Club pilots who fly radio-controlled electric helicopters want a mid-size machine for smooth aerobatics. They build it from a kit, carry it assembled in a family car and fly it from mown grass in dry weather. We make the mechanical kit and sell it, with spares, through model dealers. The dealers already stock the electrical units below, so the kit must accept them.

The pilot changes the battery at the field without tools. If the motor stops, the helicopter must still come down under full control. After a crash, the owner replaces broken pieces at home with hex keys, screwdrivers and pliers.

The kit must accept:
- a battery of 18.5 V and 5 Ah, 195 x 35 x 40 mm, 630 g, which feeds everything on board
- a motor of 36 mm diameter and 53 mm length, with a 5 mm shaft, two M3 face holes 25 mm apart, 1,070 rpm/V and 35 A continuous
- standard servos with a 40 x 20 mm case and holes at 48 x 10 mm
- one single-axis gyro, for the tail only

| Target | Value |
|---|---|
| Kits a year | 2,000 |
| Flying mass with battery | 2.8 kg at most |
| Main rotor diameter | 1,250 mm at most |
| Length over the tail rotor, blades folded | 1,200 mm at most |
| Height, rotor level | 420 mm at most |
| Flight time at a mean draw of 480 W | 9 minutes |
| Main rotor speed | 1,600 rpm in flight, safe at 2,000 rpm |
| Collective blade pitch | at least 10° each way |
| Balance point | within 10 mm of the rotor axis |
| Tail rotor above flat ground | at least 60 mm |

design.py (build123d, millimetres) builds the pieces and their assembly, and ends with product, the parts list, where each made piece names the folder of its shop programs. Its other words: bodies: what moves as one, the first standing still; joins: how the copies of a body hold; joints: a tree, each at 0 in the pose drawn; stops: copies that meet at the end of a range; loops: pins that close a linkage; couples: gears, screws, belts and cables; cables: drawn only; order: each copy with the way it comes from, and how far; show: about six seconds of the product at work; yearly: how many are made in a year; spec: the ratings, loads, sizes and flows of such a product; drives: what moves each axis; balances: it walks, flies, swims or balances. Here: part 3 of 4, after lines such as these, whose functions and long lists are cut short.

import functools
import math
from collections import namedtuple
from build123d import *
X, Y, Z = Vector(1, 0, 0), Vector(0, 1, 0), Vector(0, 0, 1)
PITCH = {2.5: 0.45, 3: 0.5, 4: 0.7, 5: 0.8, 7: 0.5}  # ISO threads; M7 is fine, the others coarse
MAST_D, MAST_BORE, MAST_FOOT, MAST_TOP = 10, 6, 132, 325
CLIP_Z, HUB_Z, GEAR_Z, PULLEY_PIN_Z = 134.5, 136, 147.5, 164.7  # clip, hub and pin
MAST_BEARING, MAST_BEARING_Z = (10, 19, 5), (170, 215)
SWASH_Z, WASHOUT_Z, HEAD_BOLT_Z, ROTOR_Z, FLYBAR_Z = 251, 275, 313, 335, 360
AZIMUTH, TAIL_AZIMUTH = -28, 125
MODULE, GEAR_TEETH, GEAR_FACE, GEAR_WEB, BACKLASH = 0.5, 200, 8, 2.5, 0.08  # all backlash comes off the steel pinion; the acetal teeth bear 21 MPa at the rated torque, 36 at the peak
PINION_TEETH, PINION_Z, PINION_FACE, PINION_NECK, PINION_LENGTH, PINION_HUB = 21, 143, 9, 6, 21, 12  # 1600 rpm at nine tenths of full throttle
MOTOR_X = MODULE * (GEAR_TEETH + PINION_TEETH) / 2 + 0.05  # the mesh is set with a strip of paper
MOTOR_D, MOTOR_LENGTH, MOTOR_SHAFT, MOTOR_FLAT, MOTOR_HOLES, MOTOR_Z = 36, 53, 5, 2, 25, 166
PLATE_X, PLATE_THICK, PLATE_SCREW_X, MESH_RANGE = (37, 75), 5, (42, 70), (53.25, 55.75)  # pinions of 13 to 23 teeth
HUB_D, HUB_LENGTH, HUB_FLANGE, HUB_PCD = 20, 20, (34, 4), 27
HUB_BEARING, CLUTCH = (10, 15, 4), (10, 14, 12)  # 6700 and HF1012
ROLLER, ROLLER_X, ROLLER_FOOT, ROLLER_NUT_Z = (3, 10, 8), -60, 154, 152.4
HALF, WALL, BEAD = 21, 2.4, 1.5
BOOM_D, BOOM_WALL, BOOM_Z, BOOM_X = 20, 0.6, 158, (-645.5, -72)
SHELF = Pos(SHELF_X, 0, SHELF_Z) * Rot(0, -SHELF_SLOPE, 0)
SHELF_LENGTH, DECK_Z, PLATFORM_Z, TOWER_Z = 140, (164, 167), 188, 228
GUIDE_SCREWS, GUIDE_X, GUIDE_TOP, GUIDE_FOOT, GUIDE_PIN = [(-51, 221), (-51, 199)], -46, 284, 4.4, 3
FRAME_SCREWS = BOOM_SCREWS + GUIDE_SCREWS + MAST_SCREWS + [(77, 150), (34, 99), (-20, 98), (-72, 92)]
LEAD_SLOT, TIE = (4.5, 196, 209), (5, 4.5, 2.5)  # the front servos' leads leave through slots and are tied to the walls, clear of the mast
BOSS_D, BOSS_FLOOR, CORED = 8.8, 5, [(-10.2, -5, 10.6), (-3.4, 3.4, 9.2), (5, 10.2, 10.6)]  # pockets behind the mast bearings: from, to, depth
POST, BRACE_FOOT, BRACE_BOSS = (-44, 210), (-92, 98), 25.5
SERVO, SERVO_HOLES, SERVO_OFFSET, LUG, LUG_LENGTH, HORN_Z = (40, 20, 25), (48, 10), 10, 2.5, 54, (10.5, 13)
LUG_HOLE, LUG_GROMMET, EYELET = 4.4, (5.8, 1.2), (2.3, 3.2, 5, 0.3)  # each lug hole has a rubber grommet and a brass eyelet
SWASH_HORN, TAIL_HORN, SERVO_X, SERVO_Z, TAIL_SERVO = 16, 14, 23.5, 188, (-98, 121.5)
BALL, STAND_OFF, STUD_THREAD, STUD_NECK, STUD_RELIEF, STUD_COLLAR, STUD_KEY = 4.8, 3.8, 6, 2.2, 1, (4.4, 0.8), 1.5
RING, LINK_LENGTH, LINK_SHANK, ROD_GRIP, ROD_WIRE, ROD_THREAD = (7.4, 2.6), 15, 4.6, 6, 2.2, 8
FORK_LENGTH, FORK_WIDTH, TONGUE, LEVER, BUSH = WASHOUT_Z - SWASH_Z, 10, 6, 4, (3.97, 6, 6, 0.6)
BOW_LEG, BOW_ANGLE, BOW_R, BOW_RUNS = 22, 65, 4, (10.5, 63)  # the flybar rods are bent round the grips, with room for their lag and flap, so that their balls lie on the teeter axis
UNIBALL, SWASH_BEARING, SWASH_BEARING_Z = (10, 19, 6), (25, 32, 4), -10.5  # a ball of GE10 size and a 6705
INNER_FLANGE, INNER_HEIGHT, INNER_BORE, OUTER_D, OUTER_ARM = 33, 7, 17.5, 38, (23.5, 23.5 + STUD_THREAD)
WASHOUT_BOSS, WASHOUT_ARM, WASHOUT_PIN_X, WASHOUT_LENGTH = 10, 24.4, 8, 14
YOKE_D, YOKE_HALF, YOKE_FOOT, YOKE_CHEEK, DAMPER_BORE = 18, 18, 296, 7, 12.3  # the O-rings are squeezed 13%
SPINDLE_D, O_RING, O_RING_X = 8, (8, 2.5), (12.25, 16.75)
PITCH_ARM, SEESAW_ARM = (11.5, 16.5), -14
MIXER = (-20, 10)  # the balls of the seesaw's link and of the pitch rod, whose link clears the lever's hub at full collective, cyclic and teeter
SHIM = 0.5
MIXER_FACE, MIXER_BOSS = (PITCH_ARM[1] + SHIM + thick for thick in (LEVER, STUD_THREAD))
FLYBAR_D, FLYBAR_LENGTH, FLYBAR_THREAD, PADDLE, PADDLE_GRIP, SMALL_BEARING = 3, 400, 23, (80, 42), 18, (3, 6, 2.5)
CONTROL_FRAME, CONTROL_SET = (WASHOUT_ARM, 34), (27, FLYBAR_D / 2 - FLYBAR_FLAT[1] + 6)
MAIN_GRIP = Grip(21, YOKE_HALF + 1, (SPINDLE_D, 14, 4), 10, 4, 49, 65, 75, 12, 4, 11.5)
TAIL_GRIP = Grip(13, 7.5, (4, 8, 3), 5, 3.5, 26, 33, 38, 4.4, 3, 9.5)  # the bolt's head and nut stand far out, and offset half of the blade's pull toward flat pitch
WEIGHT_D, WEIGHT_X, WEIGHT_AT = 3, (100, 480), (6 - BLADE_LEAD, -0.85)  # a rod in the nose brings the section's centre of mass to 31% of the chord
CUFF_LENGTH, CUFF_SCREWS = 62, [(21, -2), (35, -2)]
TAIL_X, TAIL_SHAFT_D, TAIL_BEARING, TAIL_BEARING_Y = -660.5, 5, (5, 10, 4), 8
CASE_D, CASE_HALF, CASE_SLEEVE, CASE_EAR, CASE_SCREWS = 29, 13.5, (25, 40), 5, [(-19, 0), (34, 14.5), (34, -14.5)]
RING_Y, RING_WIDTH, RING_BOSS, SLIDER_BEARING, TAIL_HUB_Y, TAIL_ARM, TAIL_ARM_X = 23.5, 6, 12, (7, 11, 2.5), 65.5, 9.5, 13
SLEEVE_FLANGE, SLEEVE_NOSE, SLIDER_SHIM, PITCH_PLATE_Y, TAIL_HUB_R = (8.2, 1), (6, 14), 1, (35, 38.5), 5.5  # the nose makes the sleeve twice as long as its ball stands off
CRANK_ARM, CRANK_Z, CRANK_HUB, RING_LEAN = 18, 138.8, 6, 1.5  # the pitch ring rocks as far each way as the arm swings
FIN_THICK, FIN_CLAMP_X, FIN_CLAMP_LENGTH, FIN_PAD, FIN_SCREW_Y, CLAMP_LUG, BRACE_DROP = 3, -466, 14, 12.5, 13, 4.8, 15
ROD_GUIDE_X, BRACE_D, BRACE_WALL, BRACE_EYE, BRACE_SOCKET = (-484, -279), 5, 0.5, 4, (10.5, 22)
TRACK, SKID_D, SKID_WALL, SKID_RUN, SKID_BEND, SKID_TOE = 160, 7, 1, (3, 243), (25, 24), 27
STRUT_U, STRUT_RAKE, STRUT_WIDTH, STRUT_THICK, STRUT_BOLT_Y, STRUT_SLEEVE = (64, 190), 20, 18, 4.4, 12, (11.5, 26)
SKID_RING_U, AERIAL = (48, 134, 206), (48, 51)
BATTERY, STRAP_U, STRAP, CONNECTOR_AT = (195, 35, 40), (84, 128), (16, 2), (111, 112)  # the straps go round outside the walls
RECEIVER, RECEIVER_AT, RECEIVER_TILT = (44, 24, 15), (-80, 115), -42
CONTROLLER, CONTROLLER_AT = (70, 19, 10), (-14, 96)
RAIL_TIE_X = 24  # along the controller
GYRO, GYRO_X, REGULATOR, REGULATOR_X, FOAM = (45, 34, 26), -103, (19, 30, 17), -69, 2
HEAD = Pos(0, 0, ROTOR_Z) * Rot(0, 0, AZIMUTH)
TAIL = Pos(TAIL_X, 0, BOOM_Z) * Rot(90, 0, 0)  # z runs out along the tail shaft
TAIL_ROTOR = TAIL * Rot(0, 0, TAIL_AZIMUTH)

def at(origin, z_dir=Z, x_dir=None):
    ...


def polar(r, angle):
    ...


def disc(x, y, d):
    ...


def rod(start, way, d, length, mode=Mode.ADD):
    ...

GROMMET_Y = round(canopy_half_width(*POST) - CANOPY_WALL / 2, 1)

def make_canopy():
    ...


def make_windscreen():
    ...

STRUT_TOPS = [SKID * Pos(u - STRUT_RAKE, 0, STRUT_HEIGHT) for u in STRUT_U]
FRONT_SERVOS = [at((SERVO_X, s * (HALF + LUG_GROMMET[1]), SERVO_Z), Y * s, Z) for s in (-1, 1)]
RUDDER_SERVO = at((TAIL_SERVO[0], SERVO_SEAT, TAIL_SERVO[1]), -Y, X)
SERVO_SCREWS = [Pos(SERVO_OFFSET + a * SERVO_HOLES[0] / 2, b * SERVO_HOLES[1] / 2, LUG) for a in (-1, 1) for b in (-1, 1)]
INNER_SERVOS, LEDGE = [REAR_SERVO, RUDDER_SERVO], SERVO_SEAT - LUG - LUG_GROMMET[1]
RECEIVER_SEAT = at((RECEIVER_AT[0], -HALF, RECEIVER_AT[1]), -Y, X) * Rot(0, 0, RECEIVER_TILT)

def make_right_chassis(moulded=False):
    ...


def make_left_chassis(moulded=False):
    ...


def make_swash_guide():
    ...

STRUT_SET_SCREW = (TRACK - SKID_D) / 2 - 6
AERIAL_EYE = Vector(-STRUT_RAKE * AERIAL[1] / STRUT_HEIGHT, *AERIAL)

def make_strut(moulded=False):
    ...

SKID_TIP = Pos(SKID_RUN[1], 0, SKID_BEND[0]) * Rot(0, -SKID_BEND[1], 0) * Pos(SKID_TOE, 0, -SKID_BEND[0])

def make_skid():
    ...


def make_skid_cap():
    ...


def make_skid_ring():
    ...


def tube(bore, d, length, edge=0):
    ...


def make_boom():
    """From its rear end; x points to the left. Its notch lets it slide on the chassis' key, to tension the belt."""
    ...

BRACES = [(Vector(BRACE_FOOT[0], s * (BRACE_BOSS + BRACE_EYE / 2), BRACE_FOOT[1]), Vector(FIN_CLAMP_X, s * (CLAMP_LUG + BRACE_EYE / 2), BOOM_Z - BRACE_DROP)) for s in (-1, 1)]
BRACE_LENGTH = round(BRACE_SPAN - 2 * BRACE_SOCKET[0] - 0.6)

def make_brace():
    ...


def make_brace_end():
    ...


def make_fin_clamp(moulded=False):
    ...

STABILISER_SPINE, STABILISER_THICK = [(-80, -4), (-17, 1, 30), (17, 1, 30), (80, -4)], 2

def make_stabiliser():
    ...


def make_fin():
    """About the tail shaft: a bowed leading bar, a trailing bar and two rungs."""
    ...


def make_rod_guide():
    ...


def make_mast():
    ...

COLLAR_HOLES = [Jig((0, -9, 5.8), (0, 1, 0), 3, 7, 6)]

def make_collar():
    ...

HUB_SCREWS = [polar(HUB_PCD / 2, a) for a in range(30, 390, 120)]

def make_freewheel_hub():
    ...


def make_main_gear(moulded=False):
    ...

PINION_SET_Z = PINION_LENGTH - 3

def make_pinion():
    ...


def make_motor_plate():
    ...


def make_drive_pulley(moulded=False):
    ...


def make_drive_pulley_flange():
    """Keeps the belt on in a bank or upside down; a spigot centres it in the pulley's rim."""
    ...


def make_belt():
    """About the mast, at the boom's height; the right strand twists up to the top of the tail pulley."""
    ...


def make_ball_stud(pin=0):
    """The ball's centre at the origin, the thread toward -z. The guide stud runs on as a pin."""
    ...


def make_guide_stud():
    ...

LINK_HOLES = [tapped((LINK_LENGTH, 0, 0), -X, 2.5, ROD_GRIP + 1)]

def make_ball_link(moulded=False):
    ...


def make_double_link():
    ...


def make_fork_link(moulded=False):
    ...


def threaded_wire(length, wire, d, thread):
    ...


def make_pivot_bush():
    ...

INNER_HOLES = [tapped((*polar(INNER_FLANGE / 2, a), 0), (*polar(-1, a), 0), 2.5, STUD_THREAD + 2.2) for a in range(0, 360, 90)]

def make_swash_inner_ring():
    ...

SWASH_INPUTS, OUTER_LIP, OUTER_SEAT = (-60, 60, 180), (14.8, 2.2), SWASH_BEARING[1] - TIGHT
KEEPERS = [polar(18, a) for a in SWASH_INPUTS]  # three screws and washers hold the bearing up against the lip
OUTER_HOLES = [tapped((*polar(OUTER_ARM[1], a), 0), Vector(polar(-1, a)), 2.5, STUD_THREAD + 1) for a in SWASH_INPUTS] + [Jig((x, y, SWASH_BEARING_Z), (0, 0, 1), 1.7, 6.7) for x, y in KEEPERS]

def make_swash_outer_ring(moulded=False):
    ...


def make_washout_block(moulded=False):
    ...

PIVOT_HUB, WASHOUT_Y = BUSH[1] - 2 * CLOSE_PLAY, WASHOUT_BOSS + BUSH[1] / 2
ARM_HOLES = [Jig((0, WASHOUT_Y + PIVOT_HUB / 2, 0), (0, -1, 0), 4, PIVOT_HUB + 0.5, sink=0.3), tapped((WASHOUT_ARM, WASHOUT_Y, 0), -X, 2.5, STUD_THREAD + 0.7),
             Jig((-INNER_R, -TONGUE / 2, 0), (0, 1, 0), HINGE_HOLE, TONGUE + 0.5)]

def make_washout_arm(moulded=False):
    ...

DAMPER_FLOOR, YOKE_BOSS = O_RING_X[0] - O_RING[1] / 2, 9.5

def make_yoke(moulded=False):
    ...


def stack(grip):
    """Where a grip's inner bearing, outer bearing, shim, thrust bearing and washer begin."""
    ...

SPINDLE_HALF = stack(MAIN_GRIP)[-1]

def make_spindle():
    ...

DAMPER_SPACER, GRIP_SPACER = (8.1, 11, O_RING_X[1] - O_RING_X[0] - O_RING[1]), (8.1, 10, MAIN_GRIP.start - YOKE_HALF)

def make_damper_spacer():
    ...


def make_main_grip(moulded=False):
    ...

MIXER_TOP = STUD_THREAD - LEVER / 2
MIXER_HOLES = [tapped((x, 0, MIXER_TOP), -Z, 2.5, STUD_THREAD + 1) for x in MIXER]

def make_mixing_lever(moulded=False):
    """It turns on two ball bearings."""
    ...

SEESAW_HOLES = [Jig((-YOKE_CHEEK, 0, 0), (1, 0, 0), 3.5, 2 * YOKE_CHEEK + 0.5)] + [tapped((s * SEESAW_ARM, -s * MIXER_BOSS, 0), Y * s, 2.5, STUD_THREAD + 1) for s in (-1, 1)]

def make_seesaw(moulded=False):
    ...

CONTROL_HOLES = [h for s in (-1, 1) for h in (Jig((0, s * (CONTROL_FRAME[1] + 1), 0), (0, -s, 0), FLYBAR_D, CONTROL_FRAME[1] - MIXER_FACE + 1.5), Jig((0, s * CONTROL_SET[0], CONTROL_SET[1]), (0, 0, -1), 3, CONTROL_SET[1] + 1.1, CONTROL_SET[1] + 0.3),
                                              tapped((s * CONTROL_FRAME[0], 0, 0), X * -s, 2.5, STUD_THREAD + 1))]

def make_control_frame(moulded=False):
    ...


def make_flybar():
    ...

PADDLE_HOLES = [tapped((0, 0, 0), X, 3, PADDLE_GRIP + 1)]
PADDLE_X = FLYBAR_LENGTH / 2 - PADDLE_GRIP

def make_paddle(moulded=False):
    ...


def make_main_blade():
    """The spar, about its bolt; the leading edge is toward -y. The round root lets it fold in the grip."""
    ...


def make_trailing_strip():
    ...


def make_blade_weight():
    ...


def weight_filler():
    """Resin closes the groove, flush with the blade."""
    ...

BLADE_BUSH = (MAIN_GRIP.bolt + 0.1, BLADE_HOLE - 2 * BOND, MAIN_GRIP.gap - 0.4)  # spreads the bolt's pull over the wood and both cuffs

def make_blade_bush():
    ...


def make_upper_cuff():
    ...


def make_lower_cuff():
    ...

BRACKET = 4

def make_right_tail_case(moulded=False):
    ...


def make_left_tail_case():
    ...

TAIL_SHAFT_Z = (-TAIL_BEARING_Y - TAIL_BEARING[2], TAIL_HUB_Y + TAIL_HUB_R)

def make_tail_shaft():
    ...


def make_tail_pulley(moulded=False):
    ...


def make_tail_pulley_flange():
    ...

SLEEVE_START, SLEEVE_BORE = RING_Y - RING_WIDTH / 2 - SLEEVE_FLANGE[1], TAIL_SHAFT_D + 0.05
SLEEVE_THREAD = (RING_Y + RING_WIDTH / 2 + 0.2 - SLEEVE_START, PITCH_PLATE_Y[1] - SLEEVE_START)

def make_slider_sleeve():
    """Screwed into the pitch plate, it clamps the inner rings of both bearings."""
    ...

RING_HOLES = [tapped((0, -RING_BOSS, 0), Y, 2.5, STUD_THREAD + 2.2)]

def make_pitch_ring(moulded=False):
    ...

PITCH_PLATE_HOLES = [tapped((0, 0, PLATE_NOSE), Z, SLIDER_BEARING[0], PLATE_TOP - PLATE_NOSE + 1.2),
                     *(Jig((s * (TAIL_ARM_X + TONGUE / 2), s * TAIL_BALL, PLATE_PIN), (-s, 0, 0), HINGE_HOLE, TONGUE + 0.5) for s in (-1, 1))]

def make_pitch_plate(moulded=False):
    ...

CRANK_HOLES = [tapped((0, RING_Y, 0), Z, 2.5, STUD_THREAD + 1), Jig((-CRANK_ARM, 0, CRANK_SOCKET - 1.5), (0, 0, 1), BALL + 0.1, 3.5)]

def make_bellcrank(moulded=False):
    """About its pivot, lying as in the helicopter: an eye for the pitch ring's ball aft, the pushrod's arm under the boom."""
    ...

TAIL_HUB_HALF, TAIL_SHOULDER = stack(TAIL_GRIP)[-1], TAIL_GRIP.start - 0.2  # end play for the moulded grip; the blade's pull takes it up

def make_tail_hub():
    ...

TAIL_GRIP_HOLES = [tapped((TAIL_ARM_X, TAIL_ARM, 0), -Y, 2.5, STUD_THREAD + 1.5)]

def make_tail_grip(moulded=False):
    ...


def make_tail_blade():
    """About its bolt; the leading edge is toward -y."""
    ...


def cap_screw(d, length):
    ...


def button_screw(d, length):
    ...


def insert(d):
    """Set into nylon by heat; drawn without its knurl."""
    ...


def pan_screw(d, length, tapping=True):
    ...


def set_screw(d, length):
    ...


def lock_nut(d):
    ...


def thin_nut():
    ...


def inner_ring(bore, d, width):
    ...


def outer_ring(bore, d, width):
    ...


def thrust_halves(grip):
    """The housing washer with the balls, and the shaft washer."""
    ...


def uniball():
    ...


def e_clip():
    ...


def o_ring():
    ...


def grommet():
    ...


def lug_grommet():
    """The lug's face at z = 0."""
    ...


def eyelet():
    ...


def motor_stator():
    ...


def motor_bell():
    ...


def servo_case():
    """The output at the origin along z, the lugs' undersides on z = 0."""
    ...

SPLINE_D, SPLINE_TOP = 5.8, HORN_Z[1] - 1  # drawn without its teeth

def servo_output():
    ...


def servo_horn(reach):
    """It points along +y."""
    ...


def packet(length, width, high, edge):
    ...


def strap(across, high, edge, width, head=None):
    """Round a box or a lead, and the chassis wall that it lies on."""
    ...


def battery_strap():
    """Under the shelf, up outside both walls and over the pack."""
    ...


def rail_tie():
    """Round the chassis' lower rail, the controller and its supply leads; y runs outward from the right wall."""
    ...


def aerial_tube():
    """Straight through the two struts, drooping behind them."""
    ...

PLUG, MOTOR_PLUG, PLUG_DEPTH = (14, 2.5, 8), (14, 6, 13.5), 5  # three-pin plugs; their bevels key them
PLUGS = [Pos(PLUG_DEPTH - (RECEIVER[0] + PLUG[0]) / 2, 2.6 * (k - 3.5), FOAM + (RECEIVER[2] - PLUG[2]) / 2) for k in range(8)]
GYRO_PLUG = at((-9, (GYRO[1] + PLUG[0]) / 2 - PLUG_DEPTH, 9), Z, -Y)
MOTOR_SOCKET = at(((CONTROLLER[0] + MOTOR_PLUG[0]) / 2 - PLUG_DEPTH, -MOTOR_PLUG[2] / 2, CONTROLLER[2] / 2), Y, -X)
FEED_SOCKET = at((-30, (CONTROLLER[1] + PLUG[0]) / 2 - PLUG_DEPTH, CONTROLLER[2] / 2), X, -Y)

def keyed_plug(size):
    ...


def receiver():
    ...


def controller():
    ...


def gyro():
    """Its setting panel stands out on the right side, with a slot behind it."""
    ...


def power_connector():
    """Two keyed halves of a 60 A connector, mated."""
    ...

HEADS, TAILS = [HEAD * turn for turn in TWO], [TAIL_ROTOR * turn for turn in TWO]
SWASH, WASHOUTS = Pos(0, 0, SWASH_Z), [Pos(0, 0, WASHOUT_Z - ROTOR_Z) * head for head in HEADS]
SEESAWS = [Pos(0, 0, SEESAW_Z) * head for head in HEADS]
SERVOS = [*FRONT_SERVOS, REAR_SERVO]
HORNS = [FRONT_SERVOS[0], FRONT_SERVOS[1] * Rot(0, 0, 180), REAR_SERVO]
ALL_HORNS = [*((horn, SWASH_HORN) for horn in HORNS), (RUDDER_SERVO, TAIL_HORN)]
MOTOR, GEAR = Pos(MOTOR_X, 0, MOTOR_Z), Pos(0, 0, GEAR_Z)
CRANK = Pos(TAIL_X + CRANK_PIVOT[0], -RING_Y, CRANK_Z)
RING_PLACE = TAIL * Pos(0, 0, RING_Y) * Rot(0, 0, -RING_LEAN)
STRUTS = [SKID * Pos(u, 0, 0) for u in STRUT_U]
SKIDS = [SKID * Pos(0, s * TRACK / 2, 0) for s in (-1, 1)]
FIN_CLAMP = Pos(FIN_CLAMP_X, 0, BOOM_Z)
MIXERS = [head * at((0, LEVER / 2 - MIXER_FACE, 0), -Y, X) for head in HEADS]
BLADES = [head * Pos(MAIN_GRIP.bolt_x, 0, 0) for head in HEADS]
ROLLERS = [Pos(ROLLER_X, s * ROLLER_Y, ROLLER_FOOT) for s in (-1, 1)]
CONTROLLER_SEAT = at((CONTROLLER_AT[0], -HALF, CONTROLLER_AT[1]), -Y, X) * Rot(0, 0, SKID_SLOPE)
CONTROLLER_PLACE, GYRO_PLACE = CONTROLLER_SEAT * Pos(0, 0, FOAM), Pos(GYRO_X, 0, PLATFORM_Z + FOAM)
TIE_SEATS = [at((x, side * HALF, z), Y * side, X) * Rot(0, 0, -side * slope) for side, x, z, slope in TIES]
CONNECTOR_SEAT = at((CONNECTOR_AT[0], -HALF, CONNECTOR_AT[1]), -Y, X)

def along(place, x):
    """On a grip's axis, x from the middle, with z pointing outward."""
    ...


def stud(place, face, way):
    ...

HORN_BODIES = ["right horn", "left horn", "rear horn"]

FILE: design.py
STUDS = {  # ball: the body that carries it, and its place
    **{name: (name, stud(horn, (0, SWASH_HORN, HORN_Z[1]), Z)) for name, horn in zip(HORN_BODIES, HORNS)},
    **{name: ("swash outer ring", stud(SWASH, polar(OUTER_ARM[1], a), polar(1, a))) for name, a in zip(("right input", "left input"), SWASH_INPUTS)},
    "tail horn": ("tail horn", stud(RUDDER_SERVO, (0, TAIL_HORN, HORN_Z[1]), Z)),
    "bellcrank": ("bellcrank", stud(CRANK, (0, RING_Y, 0), -Z)),
    "pitch ring": ("pitch ring", stud(RING_PLACE, (0, -RING_BOSS, 0), -Y))}
for i, (head, tail, washout, seesaw, mixer) in enumerate(zip(HEADS, TAILS, WASHOUTS, SEESAWS, MIXERS), 1):
    STUDS |= {f"bell {i}": ("swash inner ring", stud(head, (0, -INNER_FLANGE / 2, SWASH_Z - ROTOR_Z), -Y)),
              f"hiller {i}": ("swash inner ring", stud(head, (-INNER_FLANGE / 2, 0, SWASH_Z - ROTOR_Z), -X)),
              f"washout {i}": (f"washout arm {i}", stud(washout, (WASHOUT_ARM, WASHOUT_Y, 0), X)),
              f"control {i}": ("flybar", stud(seesaw, (CONTROL_FRAME[0], 0, 0), X)),
              f"seesaw {i}": ("seesaw", stud(seesaw, (SEESAW_ARM, -MIXER_BOSS, 0), -Y)),
              f"mixer long {i}": (f"mixer {i}", stud(mixer, (MIXER[0], 0, MIXER_TOP), Z)),
              f"mixer short {i}": (f"mixer {i}", stud(mixer, (MIXER[1], 0, MIXER_TOP), Z)),
              f"tail grip {i}": (f"tail grip {i}", stud(tail, (TAIL_ARM_X, TAIL_ARM, TAIL_HUB_Y), Y))}
BALLS = STUDS | {"rear input": ("swash outer ring", stud(SWASH, (-OUTER_ARM[1], 0, 0), -X))}
RODS = {  # body: its piece and its two balls
    **{f"{side} servo rod": ("Servo rod" if side != "rear" else "Elevator rod", f"{side} horn", f"{side} input") for side in ("right", "left", "rear")},
    **{f"pitch rod {i}": ("Pitch rod", f"bell {i}", f"mixer short {i}") for i in (1, 2)},
    **{f"flybar rod {i}": ("Flybar rod", f"washout {i}", f"control {i}") for i in (1, 2)},
    "tail pushrod": ("Tail pushrod", "tail horn", "bellcrank")}


def ball(name):
    return BALLS[name][1].position


def link_on(name, toward):
    """A link's place: its ring on that ball, its shank toward a point."""
    way, axis = (toward - ball(name)).normalized(), BALLS[name][1].z_axis.direction
    return at(ball(name), axis - way * axis.dot(way), way)


def knee(i):
    """Where the legs of a flybar rod meet."""
    chord = ball(f"washout {i}") - ball(f"control {i}")
    lean = BOW_ANGLE - math.degrees(math.asin(BOW_LEG * math.sin(math.radians(BOW_ANGLE)) / chord.length))
    return ball(f"control {i}") + chord.normalized().rotate(Axis((0, 0, 0), HEADS[i - 1].x_axis.direction), lean) * BOW_LEG


KNEES = {f"{end} {i}": knee(i) for end in ("washout", "control") for i in (1, 2)}


def rod_way(a, b):
    """The way that a rod leaves ball a for ball b."""
    return (KNEES.get(a, ball(b)) - ball(a)).normalized()


def rod_length(piece):
    return next(round((ball(a) - ball(b)).length - 2 * (LINK_LENGTH - ROD_GRIP)) for name, a, b in RODS.values() if name == piece)


def rods_of(piece):
    ways = [(ball(a), ball(b)) for name, a, b in RODS.values() if name == piece]
    return [at((a + b) / 2, b - a) * Pos(0, 0, -rod_length(piece) / 2) for a, b in ways]


def link_rod(piece):
    return threaded_wire(rod_length(piece), ROD_WIRE, 2.5, ROD_THREAD)


def make_servo_rod():
    return link_rod("Servo rod")


def make_elevator_rod():
    return link_rod("Elevator rod")


def make_pitch_rod():
    return link_rod("Pitch rod")


BOW_TIP = Pos(BOW_R, 0, BOW_RUNS[0]) * Rot(0, BOW_ANGLE, 0) * Pos(-BOW_R, 0, BOW_RUNS[1])


def make_flybar_rod():
    """From its upper end."""
    with BuildPart() as wire:
        with BuildLine(Plane.XZ) as path:
            Line((0, 0), (0, BOW_RUNS[0]))
            bend = JernArc((0, BOW_RUNS[0]), (0, 1), BOW_R, -BOW_ANGLE)
            Line(bend @ 1, bend @ 1 + (bend % 1) * BOW_RUNS[1])
        sweep(disc(0, 0, ROD_WIRE), path.line)
        rod((0, 0, 0), Z, 2.5, ROD_THREAD)
        rod(BOW_TIP.position, -BOW_TIP.z_axis.direction, 2.5, ROD_THREAD)
    return wire.part


def flybar_rod_place(i):
    short, long = rod_way(f"control {i}", f"washout {i}"), -rod_way(f"washout {i}", f"control {i}")
    return at(knee(i) - short * (BOW_RUNS[0] + BOW_R * math.tan(math.radians(BOW_ANGLE / 2))), short, long - short * long.dot(short))


def make_tail_pushrod():
    return link_rod("Tail pushrod")


def make_grip_spacer():
    return tube(*GRIP_SPACER)


FORKS = [link_on(f"hiller {i}", ball(f"hiller {i}") + Z) for i in (1, 2)] + [link_on(f"tail grip {i}", ball(f"tail grip {i}") + Y) for i in (1, 2)]
BUSHES = [*(w * at((0, WASHOUT_BOSS, 0), Y) for w in WASHOUTS), *(along(s, YOKE_CHEEK) for s in SEESAWS)]
MIXER_PIVOTS = [head * at((0, -PITCH_ARM[1], 0), -Y) for head in HEADS]
LUGS = [servo * screw for servo in FRONT_SERVOS for screw in SERVO_SCREWS] + [servo * screw * at((0, 0, -LUG), -Z) for servo in INNER_SERVOS for screw in SERVO_SCREWS]


def brace_end(eye, other):
    """Its socket lies along the brace, its eye flat on the chassis or clamp."""
    way = (other - eye).normalized()
    flat = (Y - way * way.Y).normalized()
    return at(eye, flat if way.Y > 0 else -flat, way)


BRACE_ENDS = [brace_end(*pair) for front, rear in BRACES for pair in ((front, rear), (rear, front))]


if __name__ == "__main__":
    def copies(piece, places):
        return [place * piece for place in places]

    def bearing_places(grip, places):
        return [along(place, x) for place in places for x in stack(grip)[:2]]

    mast_bearings = [Pos(0, 0, z) for z in MAST_BEARING_Z]
    hub_bearings = [Pos(0, 0, HUB_Z + z) for z in (0, HUB_LENGTH - HUB_BEARING[2])]
    tail_hubs = [tail * Pos(0, 0, TAIL_HUB_Y) for tail in TAILS]
    tail_bearings = [TAIL * Pos(0, 0, z) for z in (TAIL_SHAFT_Z[0], TAIL_BEARING_Y)]
    slider_bearings = [TAIL * Pos(0, 0, RING_Y + z) for z in (-RING_WIDTH / 2, RING_WIDTH / 2 - SLIDER_BEARING[2])]
    flybar_bearings = [seesaw * at((0, MIXER_FACE, 0), -Y) for seesaw in SEESAWS]
    crank_bearings = [CRANK * Pos(0, 0, z) for z in (0, CRANK_HUB - SMALL_BEARING[2])]
    strut_bolts = [top * Pos(0, s * STRUT_BOLT_Y, 0) for top in STRUT_TOPS for s in (-1, 1)]
    mixer_bearings = [mixer * Pos(0, 0, z) for mixer in MIXERS for z in (-LEVER / 2, MIXER_TOP - SMALL_BEARING[2])]
    assembly = Compound(children=[
        Location() * make_right_chassis(),  # Right chassis half-1
        Location() * make_left_chassis(),  # Left chassis half-1
        *copies(cap_screw(2.5, 14), [at((x, -BOSS_FLOOR, z), -Y) for x, z in FRAME_SCREWS]),  # Chassis screw

        *copies(lock_nut(2.5), [at((x, BOSS_FLOOR, z), Y, X) for x, z in FRAME_SCREWS]),  # Chassis nut
        Pos(GUIDE_X, 0, TOWER_Z) * make_swash_guide(),  # Swash guide-1
        Location() * make_canopy(),  # Canopy-1
        Location() * make_windscreen(),  # Windscreen-1
        *copies(grommet(), [at((POST[0], s * GROMMET_Y, POST[1]), Y * s) for s in (-1, 1)]),  # Grommet

        *copies(make_strut(), STRUTS),  # Strut
        *copies(cap_screw(3, 12), [place * at((0, 0, -STRUT_THICK), -Z) for place in strut_bolts]),  # Strut bolt
        *copies(lock_nut(3), [place * Pos(0, 0, WALL) * Rot(0, 0, 90) for place in strut_bolts]),  # Strut nut
        *copies(make_skid(), SKIDS),  # Skid
        *copies(set_screw(3, 6), [strut * at((0, s * STRUT_SET_SCREW, 0), Y * -s) for strut in STRUTS for s in (-1, 1)]),  # Skid set screw
        *copies(make_skid_cap(), [skid * end for skid in SKIDS for end in (at((SKID_RUN[0], 0, 0), -X), SKID_TIP * at((0, 0, 0), X))]),  # Skid cap
        *copies(make_skid_ring(), [skid * at((u, 0, 0), X) for skid in SKIDS for u in SKID_RING_U]),  # Skid ring
        STRUTS[0] * Pos(AERIAL_EYE) * aerial_tube(),  # Aerial tube-1

        MOTOR * make_motor_plate(),  # Motor plate-1
        *copies(cap_screw(2.5, 8), [at((x, s * HALF, MOTOR_Z - PLATE_THICK / 2), Y * s) for s in (-1, 1) for x in PLATE_SCREW_X]),  # Motor plate screw
        MOTOR * motor_stator(),  # Motor stator-1
        MOTOR * motor_bell(),  # Motor bell-1
        *copies(cap_screw(3, 8), [MOTOR * at((0, s * MOTOR_HOLES / 2, -PLATE_THICK), -Z) for s in (-1, 1)]),  # Motor screw
        Pos(MOTOR_X, 0, PINION_Z) * make_pinion(),  # Pinion-1
        at((MOTOR_X, -MOTOR_FLAT - 4, PINION_Z + PINION_SET_Z), -Y) * set_screw(3, 4),  # Pinion set screw-1

        Pos(0, 0, MAST_FOOT) * Rot(0, 0, AZIMUTH) * make_mast(),  # Mast-1
        *copies(inner_ring(*MAST_BEARING), mast_bearings),  # Mast bearing inner
        *copies(outer_ring(*MAST_BEARING), mast_bearings),  # Mast bearing outer
        Pos(0, 0, MAST_BEARING_Z[0] + MAST_BEARING[2]) * make_collar(),  # Collar-1
        at((0, -MAST_D / 2 - 4, MAST_BEARING_Z[0] + MAST_BEARING[2] + COLLAR_HOLES[0].at[2]), -Y) * set_screw(3, 4),  # Collar set screw-1
        Pos(0, 0, BOOM_Z) * Rot(0, 0, AZIMUTH) * make_drive_pulley(),  # Drive pulley-1
        Pos(0, 0, BOOM_Z) * make_drive_pulley_flange(),  # Drive pulley flange-1
        Rot(0, 0, AZIMUTH) * at((0, -8, PULLEY_PIN_Z), Y) * tube(0, 3, 16, 0.3),  # Pulley pin-1
        GEAR * make_main_gear(),  # Main gear-1
        Pos(0, 0, HUB_Z) * make_freewheel_hub(),  # Freewheel hub-1
        *copies(cap_screw(3, 6), [GEAR * Pos(x, y, GEAR_WEB / 2) for x, y in HUB_SCREWS]),  # Gear screw
        Pos(0, 0, HUB_Z + HUB_BEARING[2]) * tube(12.6, CLUTCH[1], CLUTCH[2]),  # Clutch cup-1
        Pos(0, 0, HUB_Z + HUB_BEARING[2] + 0.5) * tube(CLUTCH[0], 12.6, CLUTCH[2] - 1),  # Clutch rollers-1
        *copies(inner_ring(*HUB_BEARING), hub_bearings),  # Hub bearing inner
        *copies(outer_ring(*HUB_BEARING), hub_bearings),  # Hub bearing outer
        *copies(tube(MAST_D + 0.05, 11.6, SHIM), [Pos(0, 0, z) for z in (HUB_Z - SHIM, HUB_Z + HUB_LENGTH)]),  # Mast shim
        Pos(0, 0, CLIP_Z) * e_clip(),  # Mast clip-1
        Pos(0, 0, BOOM_Z) * make_belt(),  # Belt-1
        *copies(inner_ring(*ROLLER[:2], DECK_Z[0] - ROLLER_FOOT), ROLLERS),  # Roller sleeve
        *copies(outer_ring(*ROLLER), [place * Pos(0, 0, 0.2) for place in ROLLERS]),  # Roller
        *copies(cap_screw(3, 20), [place * Pos(0, 0, DECK_Z[1] - ROLLER_FOOT) for place in ROLLERS]),  # Roller screw
        *copies(lock_nut(3), [place * at((0, 0, ROLLER_NUT_Z - ROLLER_FOOT), -Z, Y) for place in ROLLERS]),  # Roller nut

        *copies(servo_case(), SERVOS),  # Swash servo
        *copies(servo_output(), HORNS),  # Swash servo output
        *copies(servo_horn(SWASH_HORN), HORNS),  # Swash horn
        RUDDER_SERVO * servo_case(),  # Tail servo-1
        RUDDER_SERVO * servo_output(),  # Tail servo output-1
        RUDDER_SERVO * servo_horn(TAIL_HORN),  # Tail horn-1
        *copies(lug_grommet(), LUGS),  # Servo grommet
        *copies(eyelet(), LUGS),  # Servo eyelet
        *copies(pan_screw(2.2, 13), [lug * Pos(0, 0, LUG_GROMMET[1] + EYELET[3]) for lug in LUGS]),  # Servo screw
        *copies(pan_screw(2.5, 6, tapping=False), [horn * Pos(0, 0, HORN_Z[1]) for horn, _ in ALL_HORNS]),  # Horn screw
        *copies(lock_nut(2.5), [horn * at((0, reach, HORN_Z[0]), -Z, Y) for horn, reach in ALL_HORNS]),  # Horn nut

        *copies(uniball()[0], [SWASH]),  # Swash ball
        *copies(uniball()[1], [SWASH]),  # Swash ball seat
        SWASH * Rot(0, 0, AZIMUTH) * make_swash_inner_ring(),  # Swash inner ring-1
        SWASH * Pos(0, 0, SWASH_BEARING_Z) * tube(SWASH_BEARING[0], 27.2, SWASH_BEARING[2]),  # Swash bearing inner-1
        SWASH * Pos(0, 0, SWASH_BEARING_Z) * tube(27.3, *SWASH_BEARING[1:]),  # Swash bearing outer-1
        SWASH * make_swash_outer_ring(),  # Swash outer ring-1
        *copies(tube(2.7, 6, 0.5), [SWASH * at((x, y, SWASH_BEARING_Z), -Z) for x, y in KEEPERS]),  # Swash washer
        *copies(pan_screw(2.2, 6.5), [SWASH * at((x, y, SWASH_BEARING_Z - 0.5), -Z) for x, y in KEEPERS]),  # Swash screw
        BALLS["rear input"][1] * make_guide_stud(),  # Guide stud-1
        *copies(make_ball_stud(), [place for _, place in STUDS.values()]),  # Ball stud
        *copies(make_ball_link(), [link_on(a, ball(a) + rod_way(a, b)) for _, *ends in RODS.values() for a, b in (ends, ends[::-1])]),  # Ball link
        *copies(make_servo_rod(), rods_of("Servo rod")),  # Servo rod
        *copies(make_elevator_rod(), rods_of("Elevator rod")),  # Elevator rod
        *copies(make_pitch_rod(), rods_of("Pitch rod")),  # Pitch rod
        *copies(make_flybar_rod(), [flybar_rod_place(i) for i in (1, 2)]),  # Flybar rod
        *copies(make_tail_pushrod(), rods_of("Tail pushrod")),  # Tail pushrod
        *copies(make_double_link(), [link_on(f"seesaw {i}", ball(f"mixer long {i}")) for i in (1, 2)]),  # Double link
        *copies(make_fork_link(), FORKS),  # Fork link
        *copies(tube(0, 2, FORK_WIDTH, 0.2), [fork * at((FORK_LENGTH, -FORK_WIDTH / 2, 0), Y) for fork in FORKS]),  # Fork pin
        WASHOUTS[0] * make_washout_block(),  # Washout block-1
        *copies(make_washout_arm(), WASHOUTS),  # Washout arm
        *copies(make_pivot_bush(), BUSHES),  # Pivot bush
        *copies(insert(2.5), BUSHES),  # Pivot insert
        *copies(button_screw(2.5, 10), [bush * Pos(0, 0, BUSH[1] + BUSH[3]) for bush in BUSHES]),  # Pivot screw

        HEAD * make_yoke(),  # Yoke-1
        *copies(tube(0, 2, 32, 0.2), [head * at((WASHOUT_PIN_X, 0, YOKE_FOOT - ROTOR_Z + 6), -Z) for head in HEADS]),  # Washout pin
        HEAD * at((0, -YOKE_BOSS, HEAD_BOLT_Z - ROTOR_Z), -Y) * cap_screw(3, 25),  # Head bolt-1
        HEAD * at((0, YOKE_BOSS, HEAD_BOLT_Z - ROTOR_Z), Y) * lock_nut(3),  # Head nut-1
        along(HEAD, 0) * make_spindle(),  # Spindle-1
        *copies(o_ring(), [along(head, x) for head in HEADS for x in O_RING_X]),  # Damper
        *copies(make_damper_spacer(), [along(head, O_RING_X[0] + O_RING[1] / 2) for head in HEADS]),  # Damper spacer
        *copies(make_grip_spacer(), [along(head, YOKE_HALF) for head in HEADS]),  # Grip spacer
        *copies(make_main_grip(), HEADS),  # Main grip
        *copies(inner_ring(*MAIN_GRIP.bearing), bearing_places(MAIN_GRIP, HEADS)),  # Grip bearing inner
        *copies(outer_ring(*MAIN_GRIP.bearing), bearing_places(MAIN_GRIP, HEADS)),  # Grip bearing outer
        *copies(tube(11, MAIN_GRIP.bearing[1], SHIM), [along(head, stack(MAIN_GRIP)[2]) for head in HEADS]),  # Grip shim
        *copies(thrust_halves(MAIN_GRIP)[0], [along(head, stack(MAIN_GRIP)[3]) for head in HEADS]),  # Thrust race
        *copies(thrust_halves(MAIN_GRIP)[1], [along(head, SPINDLE_HALF - 1) for head in HEADS]),  # Thrust washer
        *copies(tube(5.3, 10, 1), [along(head, SPINDLE_HALF) for head in HEADS]),  # Spindle washer
        *copies(cap_screw(5, 10), [along(head, SPINDLE_HALF + 1) for head in HEADS]),  # Spindle screw
        *copies(make_main_blade(), BLADES),  # Main blade
        *copies(make_trailing_strip(), BLADES),  # Trailing strip
        *copies(make_blade_weight(), [blade * at((WEIGHT_X[0], *WEIGHT_AT), X) for blade in BLADES]),  # Blade weight
        *copies(weight_filler(), BLADES),  # Weight filler
        *copies(make_upper_cuff(), BLADES),  # Upper cuff
        *copies(make_lower_cuff(), BLADES),  # Lower cuff
        *copies(button_screw(2.5, 16), [blade * Pos(x, y, MAIN_GRIP.gap / 2) for blade in BLADES for x, y in CUFF_SCREWS]),  # Cuff screw
        *copies(lock_nut(2.5), [blade * at((x, y, -MAIN_GRIP.gap / 2), -Z) for blade in BLADES for x, y in CUFF_SCREWS]),  # Cuff nut
        *copies(make_blade_bush(), [blade * Pos(0, 0, -BLADE_BUSH[2] / 2) for blade in BLADES]),  # Blade bush
        *copies(cap_screw(4, 30), [blade * Pos(0, 0, MAIN_GRIP.seat) for blade in BLADES]),  # Blade bolt
        *copies(lock_nut(4), [blade * at((0, 0, -MAIN_GRIP.seat), -Z, X) for blade in BLADES]),  # Blade nut
        *copies(make_mixing_lever(), MIXERS),  # Mixing lever
        *copies(inner_ring(*SMALL_BEARING), mixer_bearings),  # Mixer bearing inner
        *copies(outer_ring(*SMALL_BEARING), mixer_bearings),  # Mixer bearing outer
        *copies(tube(3.05, 3.9, SHIM), [mixer * Pos(0, 0, z) for mixer in MIXERS for z in (-LEVER / 2 - SHIM, MIXER_TOP)]),  # Mixer shim
        *copies(tube(3.05, 3.9, STUD_THREAD - 2 * SMALL_BEARING[2]), [mixer * Pos(0, 0, SMALL_BEARING[2] - LEVER / 2) for mixer in MIXERS]),  # Mixer spacer
        *copies(insert(3), MIXER_PIVOTS),  # Mixer insert
        *copies(button_screw(3, 12), [mixer * Pos(0, 0, MIXER_TOP + SHIM) for mixer in MIXERS]),  # Mixer screw
        SEESAWS[0] * make_seesaw(),  # Seesaw-1
        *copies(inner_ring(*SMALL_BEARING), flybar_bearings),  # Flybar bearing inner
        *copies(outer_ring(*SMALL_BEARING), flybar_bearings),  # Flybar bearing outer
        SEESAWS[0] * make_control_frame(),  # Control frame-1
        SEESAWS[0] * at((0, -FLYBAR_LENGTH / 2, 0), Y, Z) * make_flybar(),  # Flybar-1
        *copies(set_screw(3, 6), [seesaw * Pos(0, *CONTROL_SET) for seesaw in SEESAWS]),  # Flybar set screw
        *copies(make_paddle(), [seesaw * Rot(0, 0, 90) * Pos(PADDLE_X, 0, 0) for seesaw in SEESAWS]),  # Paddle
        *copies(thin_nut(), [seesaw * at((0, PADDLE_X, 0), -Y) for seesaw in SEESAWS]),  # Paddle nut

        at((BOOM_X[0], 0, BOOM_Z), X, Y) * make_boom(),  # Boom-1
        *copies(make_rod_guide(), [at((x, 0, BOOM_Z), X, Y) for x in ROD_GUIDE_X]),  # Rod guide
        FIN_CLAMP * make_fin_clamp(),  # Fin clamp-1
        FIN_CLAMP * Pos(0, 0, FIN_PAD) * make_stabiliser(),  # Stabiliser-1
        *copies(pan_screw(2.2, 6.5), [FIN_CLAMP * Pos(0, s * FIN_SCREW_Y, FIN_PAD + STABILISER_THICK) for s in (-1, 1)]),  # Stabiliser screw
        *copies(make_brace(), [at((a + b) / 2, b - a) * Pos(0, 0, -BRACE_LENGTH / 2) for a, b in BRACES]),  # Brace
        *copies(make_brace_end(), BRACE_ENDS),  # Brace end
        *copies(pan_screw(2.9, 13), [at((BRACE_FOOT[0], s * (BRACE_BOSS + BRACE_EYE), BRACE_FOOT[1]), Y * s) for s in (-1, 1)]),  # Brace screw
        FIN_CLAMP * at((0, -CLAMP_LUG - BRACE_EYE, -BRACE_DROP), -Y) * cap_screw(3, 22),  # Brace bolt-1
        FIN_CLAMP * at((0, CLAMP_LUG + BRACE_EYE, -BRACE_DROP), Y) * lock_nut(3),  # Brace nut-1

        TAIL * make_right_tail_case(),  # Right tail case-1
        TAIL * make_left_tail_case(),  # Left tail case-1
        TAIL * Pos(0, 0, -CASE_HALF - FIN_THICK) * make_fin(),  # Fin-1
        *copies(cap_screw(2.5, 25), [TAIL * Pos(x, y, CASE_EAR) for x, y in CASE_SCREWS]),  # Tail case screw
        *copies(lock_nut(2.5), [TAIL * at((x, y, -CASE_HALF - FIN_THICK), -Z) for x, y in CASE_SCREWS]),  # Tail case nut
        *copies(inner_ring(*TAIL_BEARING), tail_bearings),  # Tail bearing inner
        *copies(outer_ring(*TAIL_BEARING), tail_bearings),  # Tail bearing outer
        TAIL_ROTOR * Pos(0, 0, TAIL_SHAFT_Z[0]) * make_tail_shaft(),  # Tail shaft-1
        TAIL_ROTOR * make_tail_pulley(),  # Tail pulley-1
        TAIL * Rot(180, 0, 0) * make_tail_pulley_flange(),  # Tail pulley flange-1
        TAIL_ROTOR * at((0, -5, 0), Y) * tube(0, 2, 10, 0.2),  # Tail pulley pin-1
        TAIL * Pos(0, 0, SLEEVE_START) * make_slider_sleeve(),  # Slider sleeve-1
        *copies(inner_ring(*SLIDER_BEARING), slider_bearings),  # Slider bearing inner
        *copies(outer_ring(*SLIDER_BEARING), slider_bearings),  # Slider bearing outer
        *copies(tube(SLIDER_BEARING[0] + 0.05, SLEEVE_FLANGE[0], SLIDER_SHIM), [place * Pos(0, 0, SLIDER_BEARING[2]) for place in slider_bearings]),  # Slider shim
        RING_PLACE * make_pitch_ring(),  # Pitch ring-1
        TAIL_ROTOR * Pos(0, 0, PITCH_PLATE_Y[0]) * make_pitch_plate(),  # Pitch plate-1
        CRANK * make_bellcrank(),  # Bellcrank-1
        *copies(inner_ring(*SMALL_BEARING), crank_bearings),  # Bellcrank bearing inner
        *copies(outer_ring(*SMALL_BEARING), crank_bearings),  # Bellcrank bearing outer
        *copies(tube(3.05, 3.9, SHIM), [CRANK * Pos(0, 0, z) for z in (-SHIM, CRANK_HUB)]),  # Bellcrank shim
        CRANK * Pos(0, 0, SMALL_BEARING[2]) * tube(3.05, 3.9, CRANK_HUB - 2 * SMALL_BEARING[2]),  # Bellcrank spacer-1
        CRANK * at((0, 0, -SHIM), -Z) * cap_screw(3, 16),  # Bellcrank screw-1
        CRANK * Pos(0, 0, CRANK_HUB + SHIM + BRACKET) * lock_nut(3),  # Bellcrank nut-1
        tail_hubs[0] * at((0, 0, 0), X, -Z) * make_tail_hub(),  # Tail hub-1
        tail_hubs[0] * at((0, TAIL_HUB_R, 0), Y) * set_screw(3, 4),  # Tail hub set screw-1
        *copies(make_tail_grip(), tail_hubs),  # Tail grip
        *copies(inner_ring(*TAIL_GRIP.bearing), bearing_places(TAIL_GRIP, tail_hubs)),  # Tail grip bearing inner
        *copies(outer_ring(*TAIL_GRIP.bearing), bearing_places(TAIL_GRIP, tail_hubs)),  # Tail grip bearing outer
        *copies(tube(6, TAIL_GRIP.bearing[1], SHIM), [along(hub, stack(TAIL_GRIP)[2]) for hub in tail_hubs]),  # Tail grip shim
        *copies(thrust_halves(TAIL_GRIP)[0], [along(hub, stack(TAIL_GRIP)[3]) for hub in tail_hubs]),  # Tail thrust race
        *copies(thrust_halves(TAIL_GRIP)[1], [along(hub, TAIL_HUB_HALF - 1) for hub in tail_hubs]),  # Tail thrust washer
        *copies(tube(2.7, 6, 0.5), [along(hub, TAIL_HUB_HALF) for hub in tail_hubs]),  # Tail grip washer
        *copies(cap_screw(2.5, 6), [along(hub, TAIL_HUB_HALF + 0.5) for hub in tail_hubs]),  # Tail grip screw
        *copies(make_tail_blade(), [hub * at((TAIL_GRIP.bolt_x, 0, 0), -Z, X) for hub in tail_hubs]),  # Tail blade
        *copies(cap_screw(3, 25), [hub * Pos(TAIL_GRIP.bolt_x, 0, TAIL_GRIP.seat) for hub in tail_hubs]),  # Tail blade bolt
        *copies(lock_nut(3), [hub * at((TAIL_GRIP.bolt_x, 0, -TAIL_GRIP.seat), -Z, X) for hub in tail_hubs]),  # Tail blade nut

        SHELF * Pos(BATTERY[0] / 2, 0, 0) * packet(*BATTERY, 3),  # Battery-1
        *copies(battery_strap(), [SHELF * at((u, 0, 0), X, Y) for u in STRAP_U]),  # Battery strap
        CONNECTOR_SEAT * Pos(-8, 0, 0) * packet(14, 12, FOAM, 0),  # Connector pad-1
        CONNECTOR_SEAT * Pos(0, 0, FOAM) * power_connector()[0],  # Battery plug-1
        CONNECTOR_SEAT * Pos(0, 0, FOAM) * power_connector()[1],  # Controller plug-1
        CONTROLLER_SEAT * packet(CONTROLLER[0] - 10, 12, FOAM, 0),  # Controller pad-1
        CONTROLLER_PLACE * controller(),  # Speed controller-1
        CONTROLLER_PLACE * MOTOR_SOCKET * keyed_plug(MOTOR_PLUG),  # Motor plug-1
        CONTROLLER_PLACE * FEED_SOCKET * keyed_plug(PLUG),  # Regulator plug-1
        CONTROLLER_SEAT * at((RAIL_TIE_X, 0, 0), X, Y) * rail_tie(),  # Rail tie-1
        *copies(strap(*TIE[:2], 1.5, TIE[2], (TIE[0] / 2 + 2.2, 3, 0)), [seat * at((0, 0, 0), X, Y) for seat in TIE_SEATS]),  # Cable tie
        RECEIVER_SEAT * packet(RECEIVER[0] / 2, RECEIVER[1] - 4, FOAM, 0),  # Receiver pad-1
        RECEIVER_SEAT * Pos(0, 0, FOAM) * receiver(),  # Receiver-1
        RECEIVER_SEAT * at((0, 0, 0), X, Y) * strap(RECEIVER[1], FOAM + RECEIVER[2], 2, 10),  # Receiver strap-1
        *copies(keyed_plug(PLUG), [RECEIVER_SEAT * plug for plug in PLUGS]),  # Receiver plug
        Pos(-90, 0, PLATFORM_Z) * packet(52, 2 * HALF, FOAM, 0),  # Gyro pad-1
        GYRO_PLACE * gyro(),  # Gyro-1
        GYRO_PLACE * GYRO_PLUG * keyed_plug(PLUG),  # Gyro plug-1
        Pos(REGULATOR_X, 0, PLATFORM_Z + FOAM) * packet(*REGULATOR, 3),  # Regulator-1
    ])


def made(material, finish, **more):
    return {"material": material, "finish": finish, **more}


def bought(name, grams=None, finish="steel", **more):
    return {"bought": name, **({"grams": grams, "finish": finish} if grams else {}), **more}


def unit(parts, name, grams, finish="steel"):
    """The two parts of a bearing or other bought unit."""
    return {part: bought(name, g, finish) for part, g in zip(parts, grams)}


def rings(piece, name, grams):
    return unit((f"{piece} inner", f"{piece} outer"), name, (round(grams * 0.35, 2), round(grams * 0.65, 2)))


def n(piece, *numbers):
    return [f"{piece}-{k}" for k in numbers]


def upto(piece, count):
    return n(piece, *range(1, count + 1))


def xyz(v):
    return [round(c, 4) for c in Vector(v)]


def way(place, v):
    return xyz((place * Pos(v)).position - place.position)


NYLON, TOUGH, ACETAL = made("PA6-GF30", "black plastic"), made("PA6", "black plastic"), made("acetal (POM)", "black plastic")
STEEL, STAINLESS, ALUMINIUM, BRASS = made("case-hardening steel 16MnCr5", "blackened steel"), made("stainless steel 303", "stainless steel"), made("aluminium 6061-T6", "aluminium"), made("brass C360", "brass")
WIRE = made("stainless steel 304", "stainless steel")
MADE = {
    **dict.fromkeys(("Right chassis half", "Left chassis half", "Swash guide", "Swash outer ring", "Washout block", "Washout arm", "Yoke", "Main grip", "Mixing lever", "Seesaw", "Control frame",
                     "Fin clamp", "Brace end", "Right tail case", "Left tail case", "Pitch ring", "Pitch plate", "Bellcrank", "Tail grip", "Strut", "Paddle"), NYLON),
    **dict.fromkeys(("Rod guide", "Fin"), TOUGH),
    **dict.fromkeys(("Ball link", "Double link", "Fork link"), TOUGH | {"flexible": True}),  # only the thin eye springs, over its ball; the shank is stiff
    **dict.fromkeys(("Drive pulley", "Drive pulley flange", "Tail pulley", "Tail pulley flange"), ACETAL),
    **dict.fromkeys(("Motor plate", "Collar", "Freewheel hub", "Swash inner ring", "Brace"), ALUMINIUM),
    "Mast": made("case-hardening steel 16MnCr5", "steel"), "Spindle": made("alloy steel 42CrMo4", "steel"), "Tail shaft": made("stainless steel 420", "stainless steel"),
    **dict.fromkeys(("Ball stud", "Guide stud", "Tail hub", "Pivot bush"), STAINLESS),
    **dict.fromkeys(("Servo rod", "Elevator rod", "Pitch rod", "Flybar rod", "Tail pushrod"), WIRE), "Flybar": made("stainless spring steel 301", "stainless steel"),
    **dict.fromkeys(("Slider sleeve", "Damper spacer", "Grip spacer", "Blade bush", "Blade weight"), BRASS),
    "Pinion": STEEL, "Main gear": made("acetal (POM)", "#e4e4e0 plastic"), "Skid ring": made("rubber EPDM", "black rubber"), "Skid cap": made("TPE", "black rubber"),
    "Boom": made("aluminium 6061-T6", "black anodised"), "Skid": made("aluminium 6061-T4", "aluminium"),
    "Canopy": made("PETG", "#f2d91c plastic", flexible=True),  # its sides spring over the pegs
    "Windscreen": made("PETG", "#34323c plastic"), "Stabiliser": made("PA6", "#f2d91c plastic"),
    "Main blade": made("beech", "white paint"), "Trailing strip": made("cedar", "white paint"),
    **dict.fromkeys(("Tail blade", "Upper cuff", "Lower cuff"), made("PA6-GF30", "white plastic"))}


def thread(d, start, end, male=False):
    return {"male": male, "d": d, "pitch": PITCH[d], "from": xyz(start), "to": xyz(end)}


def taps(holes):
    return [thread(h.d, h.at, Vector(h.at) + Vector(h.along) * h.thread) for h in holes if h.thread]


def both_ends(d, length, run):
    return [thread(d, (0, 0, 0), (0, 0, run), True), thread(d, (0, 0, length), (0, 0, length - run), True)]


def shanked(d, length, plain, grams):
    """A bolt that is loaded across: its plain shank passes both shear planes."""
    return bought(f"socket cap screw M{d}x{length} with {plain} mm of plain shank, class 12.9", grams, "blackened steel", threads=[thread(d, (0, 0, -plain), (0, 0, -length), True)])

THREADS = {
    **{piece: taps(holes) for piece, holes in (("Ball link", LINK_HOLES), ("Swash inner ring", INNER_HOLES), ("Swash outer ring", OUTER_HOLES), ("Washout arm", ARM_HOLES), ("Mixing lever", MIXER_HOLES),
                                               ("Seesaw", SEESAW_HOLES), ("Control frame", CONTROL_HOLES), ("Paddle", PADDLE_HOLES), ("Pitch ring", RING_HOLES), ("Bellcrank", CRANK_HOLES), ("Tail grip", TAIL_GRIP_HOLES),
                                               ("Pitch plate", PITCH_PLATE_HOLES))},
    **{piece: both_ends(2.5, rod_length(piece), ROD_THREAD) for piece, _, _ in RODS.values()}, "Flybar": both_ends(FLYBAR_D, FLYBAR_LENGTH, FLYBAR_THREAD),
    "Flybar rod": [thread(2.5, (0, 0, 0), (0, 0, ROD_THREAD), True), thread(2.5, BOW_TIP.position, (BOW_TIP * Pos(0, 0, -ROD_THREAD)).position, True)],
    "Slider sleeve": [thread(SLIDER_BEARING[0], (0, 0, SLEEVE_THREAD[1]), (0, 0, SLEEVE_THREAD[0]), True)],
    **dict.fromkeys(("Ball stud", "Guide stud"), [thread(2.5, (0, 0, -STAND_OFF - STUD_THREAD), (0, 0, -STAND_OFF - STUD_RELIEF), True)])}
MOTOR_NAME = "brushless outrunner motor 36 x 53, 5 mm shaft with a flat, 1070 rpm/V, 35 A, 560 W"
SERVO_NAME, RUDDER_NAME = "low-profile standard servo 40 x 20, 4.8 to 6 V, 0.45 N m", "low-profile standard tail servo 40 x 20, 4.8 to 6 V, 0.3 N m"
SPLINE_THREAD = [thread(2.5, (0, 0, SPLINE_TOP), (0, 0, SPLINE_TOP - 6))]
BOUGHT = {  # every thread in metal without a lock nut takes medium threadlock; nylon grips its threads by itself
    **{piece: bought(name) for piece, name in (
        ("Chassis screw", "ISO4762 M2.5x14"), ("Chassis nut", "ISO10511 M2.5"), ("Strut bolt", "ISO4762 M3x12"), ("Strut nut", "ISO10511 M3"), ("Skid set screw", "ISO4026 M3x6"),
        ("Motor plate screw", "ISO4762 M2.5x8"), ("Motor screw", "ISO4762 M3x8"), ("Pinion set screw", "ISO4026 M3x4"), ("Collar set screw", "ISO4026 M3x4"), ("Horn screw", "ISO7045 M2.5x6"),
        ("Gear screw", "ISO4762 M3x6"), ("Mast clip", "DIN6799 8"), ("Roller screw", "ISO4762 M3x20"), ("Roller nut", "ISO10511 M3"), ("Servo screw", "TAPPING 2.2x13"), ("Horn nut", "ISO10511 M2.5"),
        ("Pivot screw", "ISO7380 M2.5x10"), ("Pivot insert", "INSERT M2.5x4"), ("Paddle nut", "ISO4035 M3"), ("Head nut", "ISO10511 M3"), ("Damper", "ORING 8x2.5"), ("Spindle washer", "ISO7089 M5"),
        ("Spindle screw", "ISO4762 M5x10"), ("Blade nut", "ISO10511 M4"), ("Flybar set screw", "ISO4026 M3x6"), ("Stabiliser screw", "TAPPING 2.2x6.5"),
        ("Brace screw", "TAPPING 2.9x13"), ("Brace bolt", "ISO4762 M3x22"), ("Brace nut", "ISO10511 M3"), ("Tail case screw", "ISO4762 M2.5x25"), ("Tail case nut", "ISO10511 M2.5"),
        ("Bellcrank nut", "ISO10511 M3"), ("Bellcrank screw", "ISO4762 M3x16"), ("Tail hub set screw", "ISO4026 M3x4"), ("Tail grip washer", "ISO7089 M2.5"), ("Tail grip screw", "ISO4762 M2.5x6"),
        ("Tail blade nut", "ISO10511 M3"), ("Mast bearing inner", "BEARING 6800"), ("Mast bearing outer", "BEARING 6800"),
        ("Swash screw", "TAPPING 2.2x6.5"), ("Swash washer", "ISO7089 M2.5"), ("Mixer screw", "ISO7380 M3x12"), ("Mixer insert", "INSERT M3x4"), ("Cuff screw", "ISO7380 M2.5x16"), ("Cuff nut", "ISO10511 M2.5"))},
    "Blade bolt": shanked(4, 30, 22, 3.8), **dict.fromkeys(("Head bolt", "Tail blade bolt"), shanked(3, 25, 17, 1.8)),
    "Weight filler": bought("epoxy resin, filled", 0.7, "white paint", material="resin"),
    # Pins that sit in plastic; their grooves and knurls are not drawn
    "Pulley pin": bought("grooved pin DIN 1473 3x16", 0.9), "Tail pulley pin": bought("grooved pin DIN 1473 2x10", 0.25),
    "Fork pin": bought("steel pin 2x10, knurled at one end", 0.25), "Washout pin": bought("steel pin 2x32, knurled at one end", 0.8),
    **rings("Hub bearing", "ball bearing 6700ZZ 10x15x4", 1.9), **rings("Swash bearing", "ball bearing 6705ZZ 25x32x4", 7), **rings("Grip bearing", "ball bearing MR148ZZ 8x14x4", 2),
    **rings("Flybar bearing", "ball bearing MR63ZZ 3x6x2.5", 0.3), **rings("Bellcrank bearing", "ball bearing MR63ZZ 3x6x2.5", 0.3), **rings("Tail bearing", "ball bearing MR105ZZ 5x10x4", 1.2),
    **rings("Slider bearing", "ball bearing MR117 7x11x2.5", 0.7), **rings("Mixer bearing", "ball bearing MR63ZZ 3x6x2.5", 0.3), **rings("Tail grip bearing", "ball bearing MR84ZZ 4x8x3", 0.6),
    **unit(("Thrust race", "Thrust washer"), "thrust ball bearing F8-14M 8x14x4", (1.6, 0.8)), **unit(("Tail thrust race", "Tail thrust washer"), "thrust ball bearing F4-8M 4x8x3.5", (0.4, 0.3)),
    **unit(("Clutch cup", "Clutch rollers"), "drawn-cup roller clutch HF1012 10x14x12", (2.4, 1.6)), **unit(("Swash ball", "Swash ball seat"), "spherical plain bearing 10x19x9, its bore a sliding fit on a 10 mm mast", (7, 5)),
    **unit(("Roller sleeve", "Roller"), "ball bearing belt guide roller 3x10x8", (1, 2.6)),
    "Mast shim": bought("shim ring 10x11.6x0.5", 0.1), "Grip shim": bought("shim ring 11x14x0.5", 0.2), "Tail grip shim": bought("shim ring 6x8x0.5", 0.1), "Slider shim": bought("shim ring 7x8.2x1", 0.1),
    **dict.fromkeys(("Bellcrank shim", "Mixer shim"), bought("shim ring 3x3.9x0.5", 0.02)), **dict.fromkeys(("Bellcrank spacer", "Mixer spacer"), bought("shim ring 3x3.9x1", 0.04)),
    "Servo grommet": bought("rubber servo grommet 4.4 x 3.2", 0.1, "black rubber", material="rubber"), "Servo eyelet": bought("brass servo eyelet 3.2 x 2.3 x 5", 0.2, "brass"),
    "Motor stator": bought(MOTOR_NAME, 90, "aluminium", threads=[thread(3, (0, s * MOTOR_HOLES / 2, 0), (0, s * MOTOR_HOLES / 2, 4)) for s in (-1, 1)]), "Motor bell": bought(MOTOR_NAME, 70, "dark grey paint"),
    "Swash servo": bought(SERVO_NAME, 42, "black plastic"), "Swash servo output": bought(SERVO_NAME, 1.5, "brass", threads=SPLINE_THREAD), "Swash horn": bought("splined nylon horn 16 mm", 0.6, "black plastic"),
    "Tail servo": bought(RUDDER_NAME, 42, "black plastic"), "Tail servo output": bought(RUDDER_NAME, 1.5, "brass", threads=SPLINE_THREAD), "Tail horn": bought("splined nylon horn 14 mm", 0.6, "black plastic"),
    "Belt": bought("antistatic toothed belt 576XL025", 18, "black rubber", material="rubber"), "Grommet": bought("rubber grommet 7 x 3.5", 0.3, "black rubber", material="rubber"),
    "Aerial tube": bought("plastic aerial tube 3 x 2", 2, "white plastic", material="HDPE", flexible=True),
    "Battery": bought("lithium polymer flight battery stick pack 5S2P 18.5 V 5000 mAh 20 C, with a balance socket for its charger", 630, "#d8322c plastic"),
    "Battery strap": bought("hook-and-loop strap 16 x 2 mm", 3, "black fabric", material="fabric"), "Receiver strap": bought("hook-and-loop strap 10 mm", 1, "#2f8a68 fabric", material="fabric"),
    **unit(("Battery plug", "Controller plug"), "keyed battery connector 60 A", (3, 4), "#e0b020 plastic"),
    "Speed controller": bought("brushless speed controller 6S 40 A, 60 A peak, with governor, current limit and low-voltage cut-off", 45, "#23222e plastic"),
    "Regulator": bought("switching regulator 25 V to 5.5 V 5 A, 7.5 A peak, short-circuit proof, with two output leads", 20, "#a81f26 plastic"),
    "Motor plug": bought("keyed three-pin motor plug 60 A", 3, "#e0b020 plastic"), "Regulator plug": bought("keyed two-pin plug 3 A", 0.5, "#a81f26 plastic"), "Gyro plug": bought("three-pin servo plug", 0.5, "black plastic"),
    "Cable tie": bought("cable tie 2.5 mm", 0.1, "black plastic", material="PA6", flexible=True), "Rail tie": bought("cable tie 2.5 mm, long", 0.4, "black plastic", material="PA6", flexible=True),
    "Receiver": bought("35 MHz receiver, 8 sockets, 5.5 V", 28, "#e0485e plastic"), "Gyro": bought("heading-hold gyro sensor with servo controller, 5.5 V 0.5 W", 35, "#e02a22 plastic"), "Receiver plug": bought("three-pin servo plug", 0.5, "black plastic"),
    **{pad: bought("double-sided foam tape 2 mm", 0.5, "black foam", material="foam") for pad in ("Controller pad", "Connector pad", "Receiver pad", "Gyro pad")}}

STUD = {name: f"Ball stud-{k}" for k, name in enumerate(STUDS, 1)} | {"rear input": "Guide stud-1"}
ROD_LINKS = {body: n("Ball link", 2 * k + 1, 2 * k + 2) for k, body in enumerate(RODS)}
ROD_WIRES = {body: f"{piece}-{[b for b in RODS if RODS[b][0] == piece].index(body) + 1}" for body, (piece, _, _) in RODS.items()}
SERVO_PARTS = [*((name, f"Swash servo-{k}", f"Swash servo output-{k}", f"Swash horn-{k}") for k, name in enumerate(HORN_BODIES, 1)), ("tail horn", "Tail servo-1", "Tail servo output-1", "Tail horn-1")]
PIVOT = ("Pivot insert", "Pivot bush", "Pivot screw")
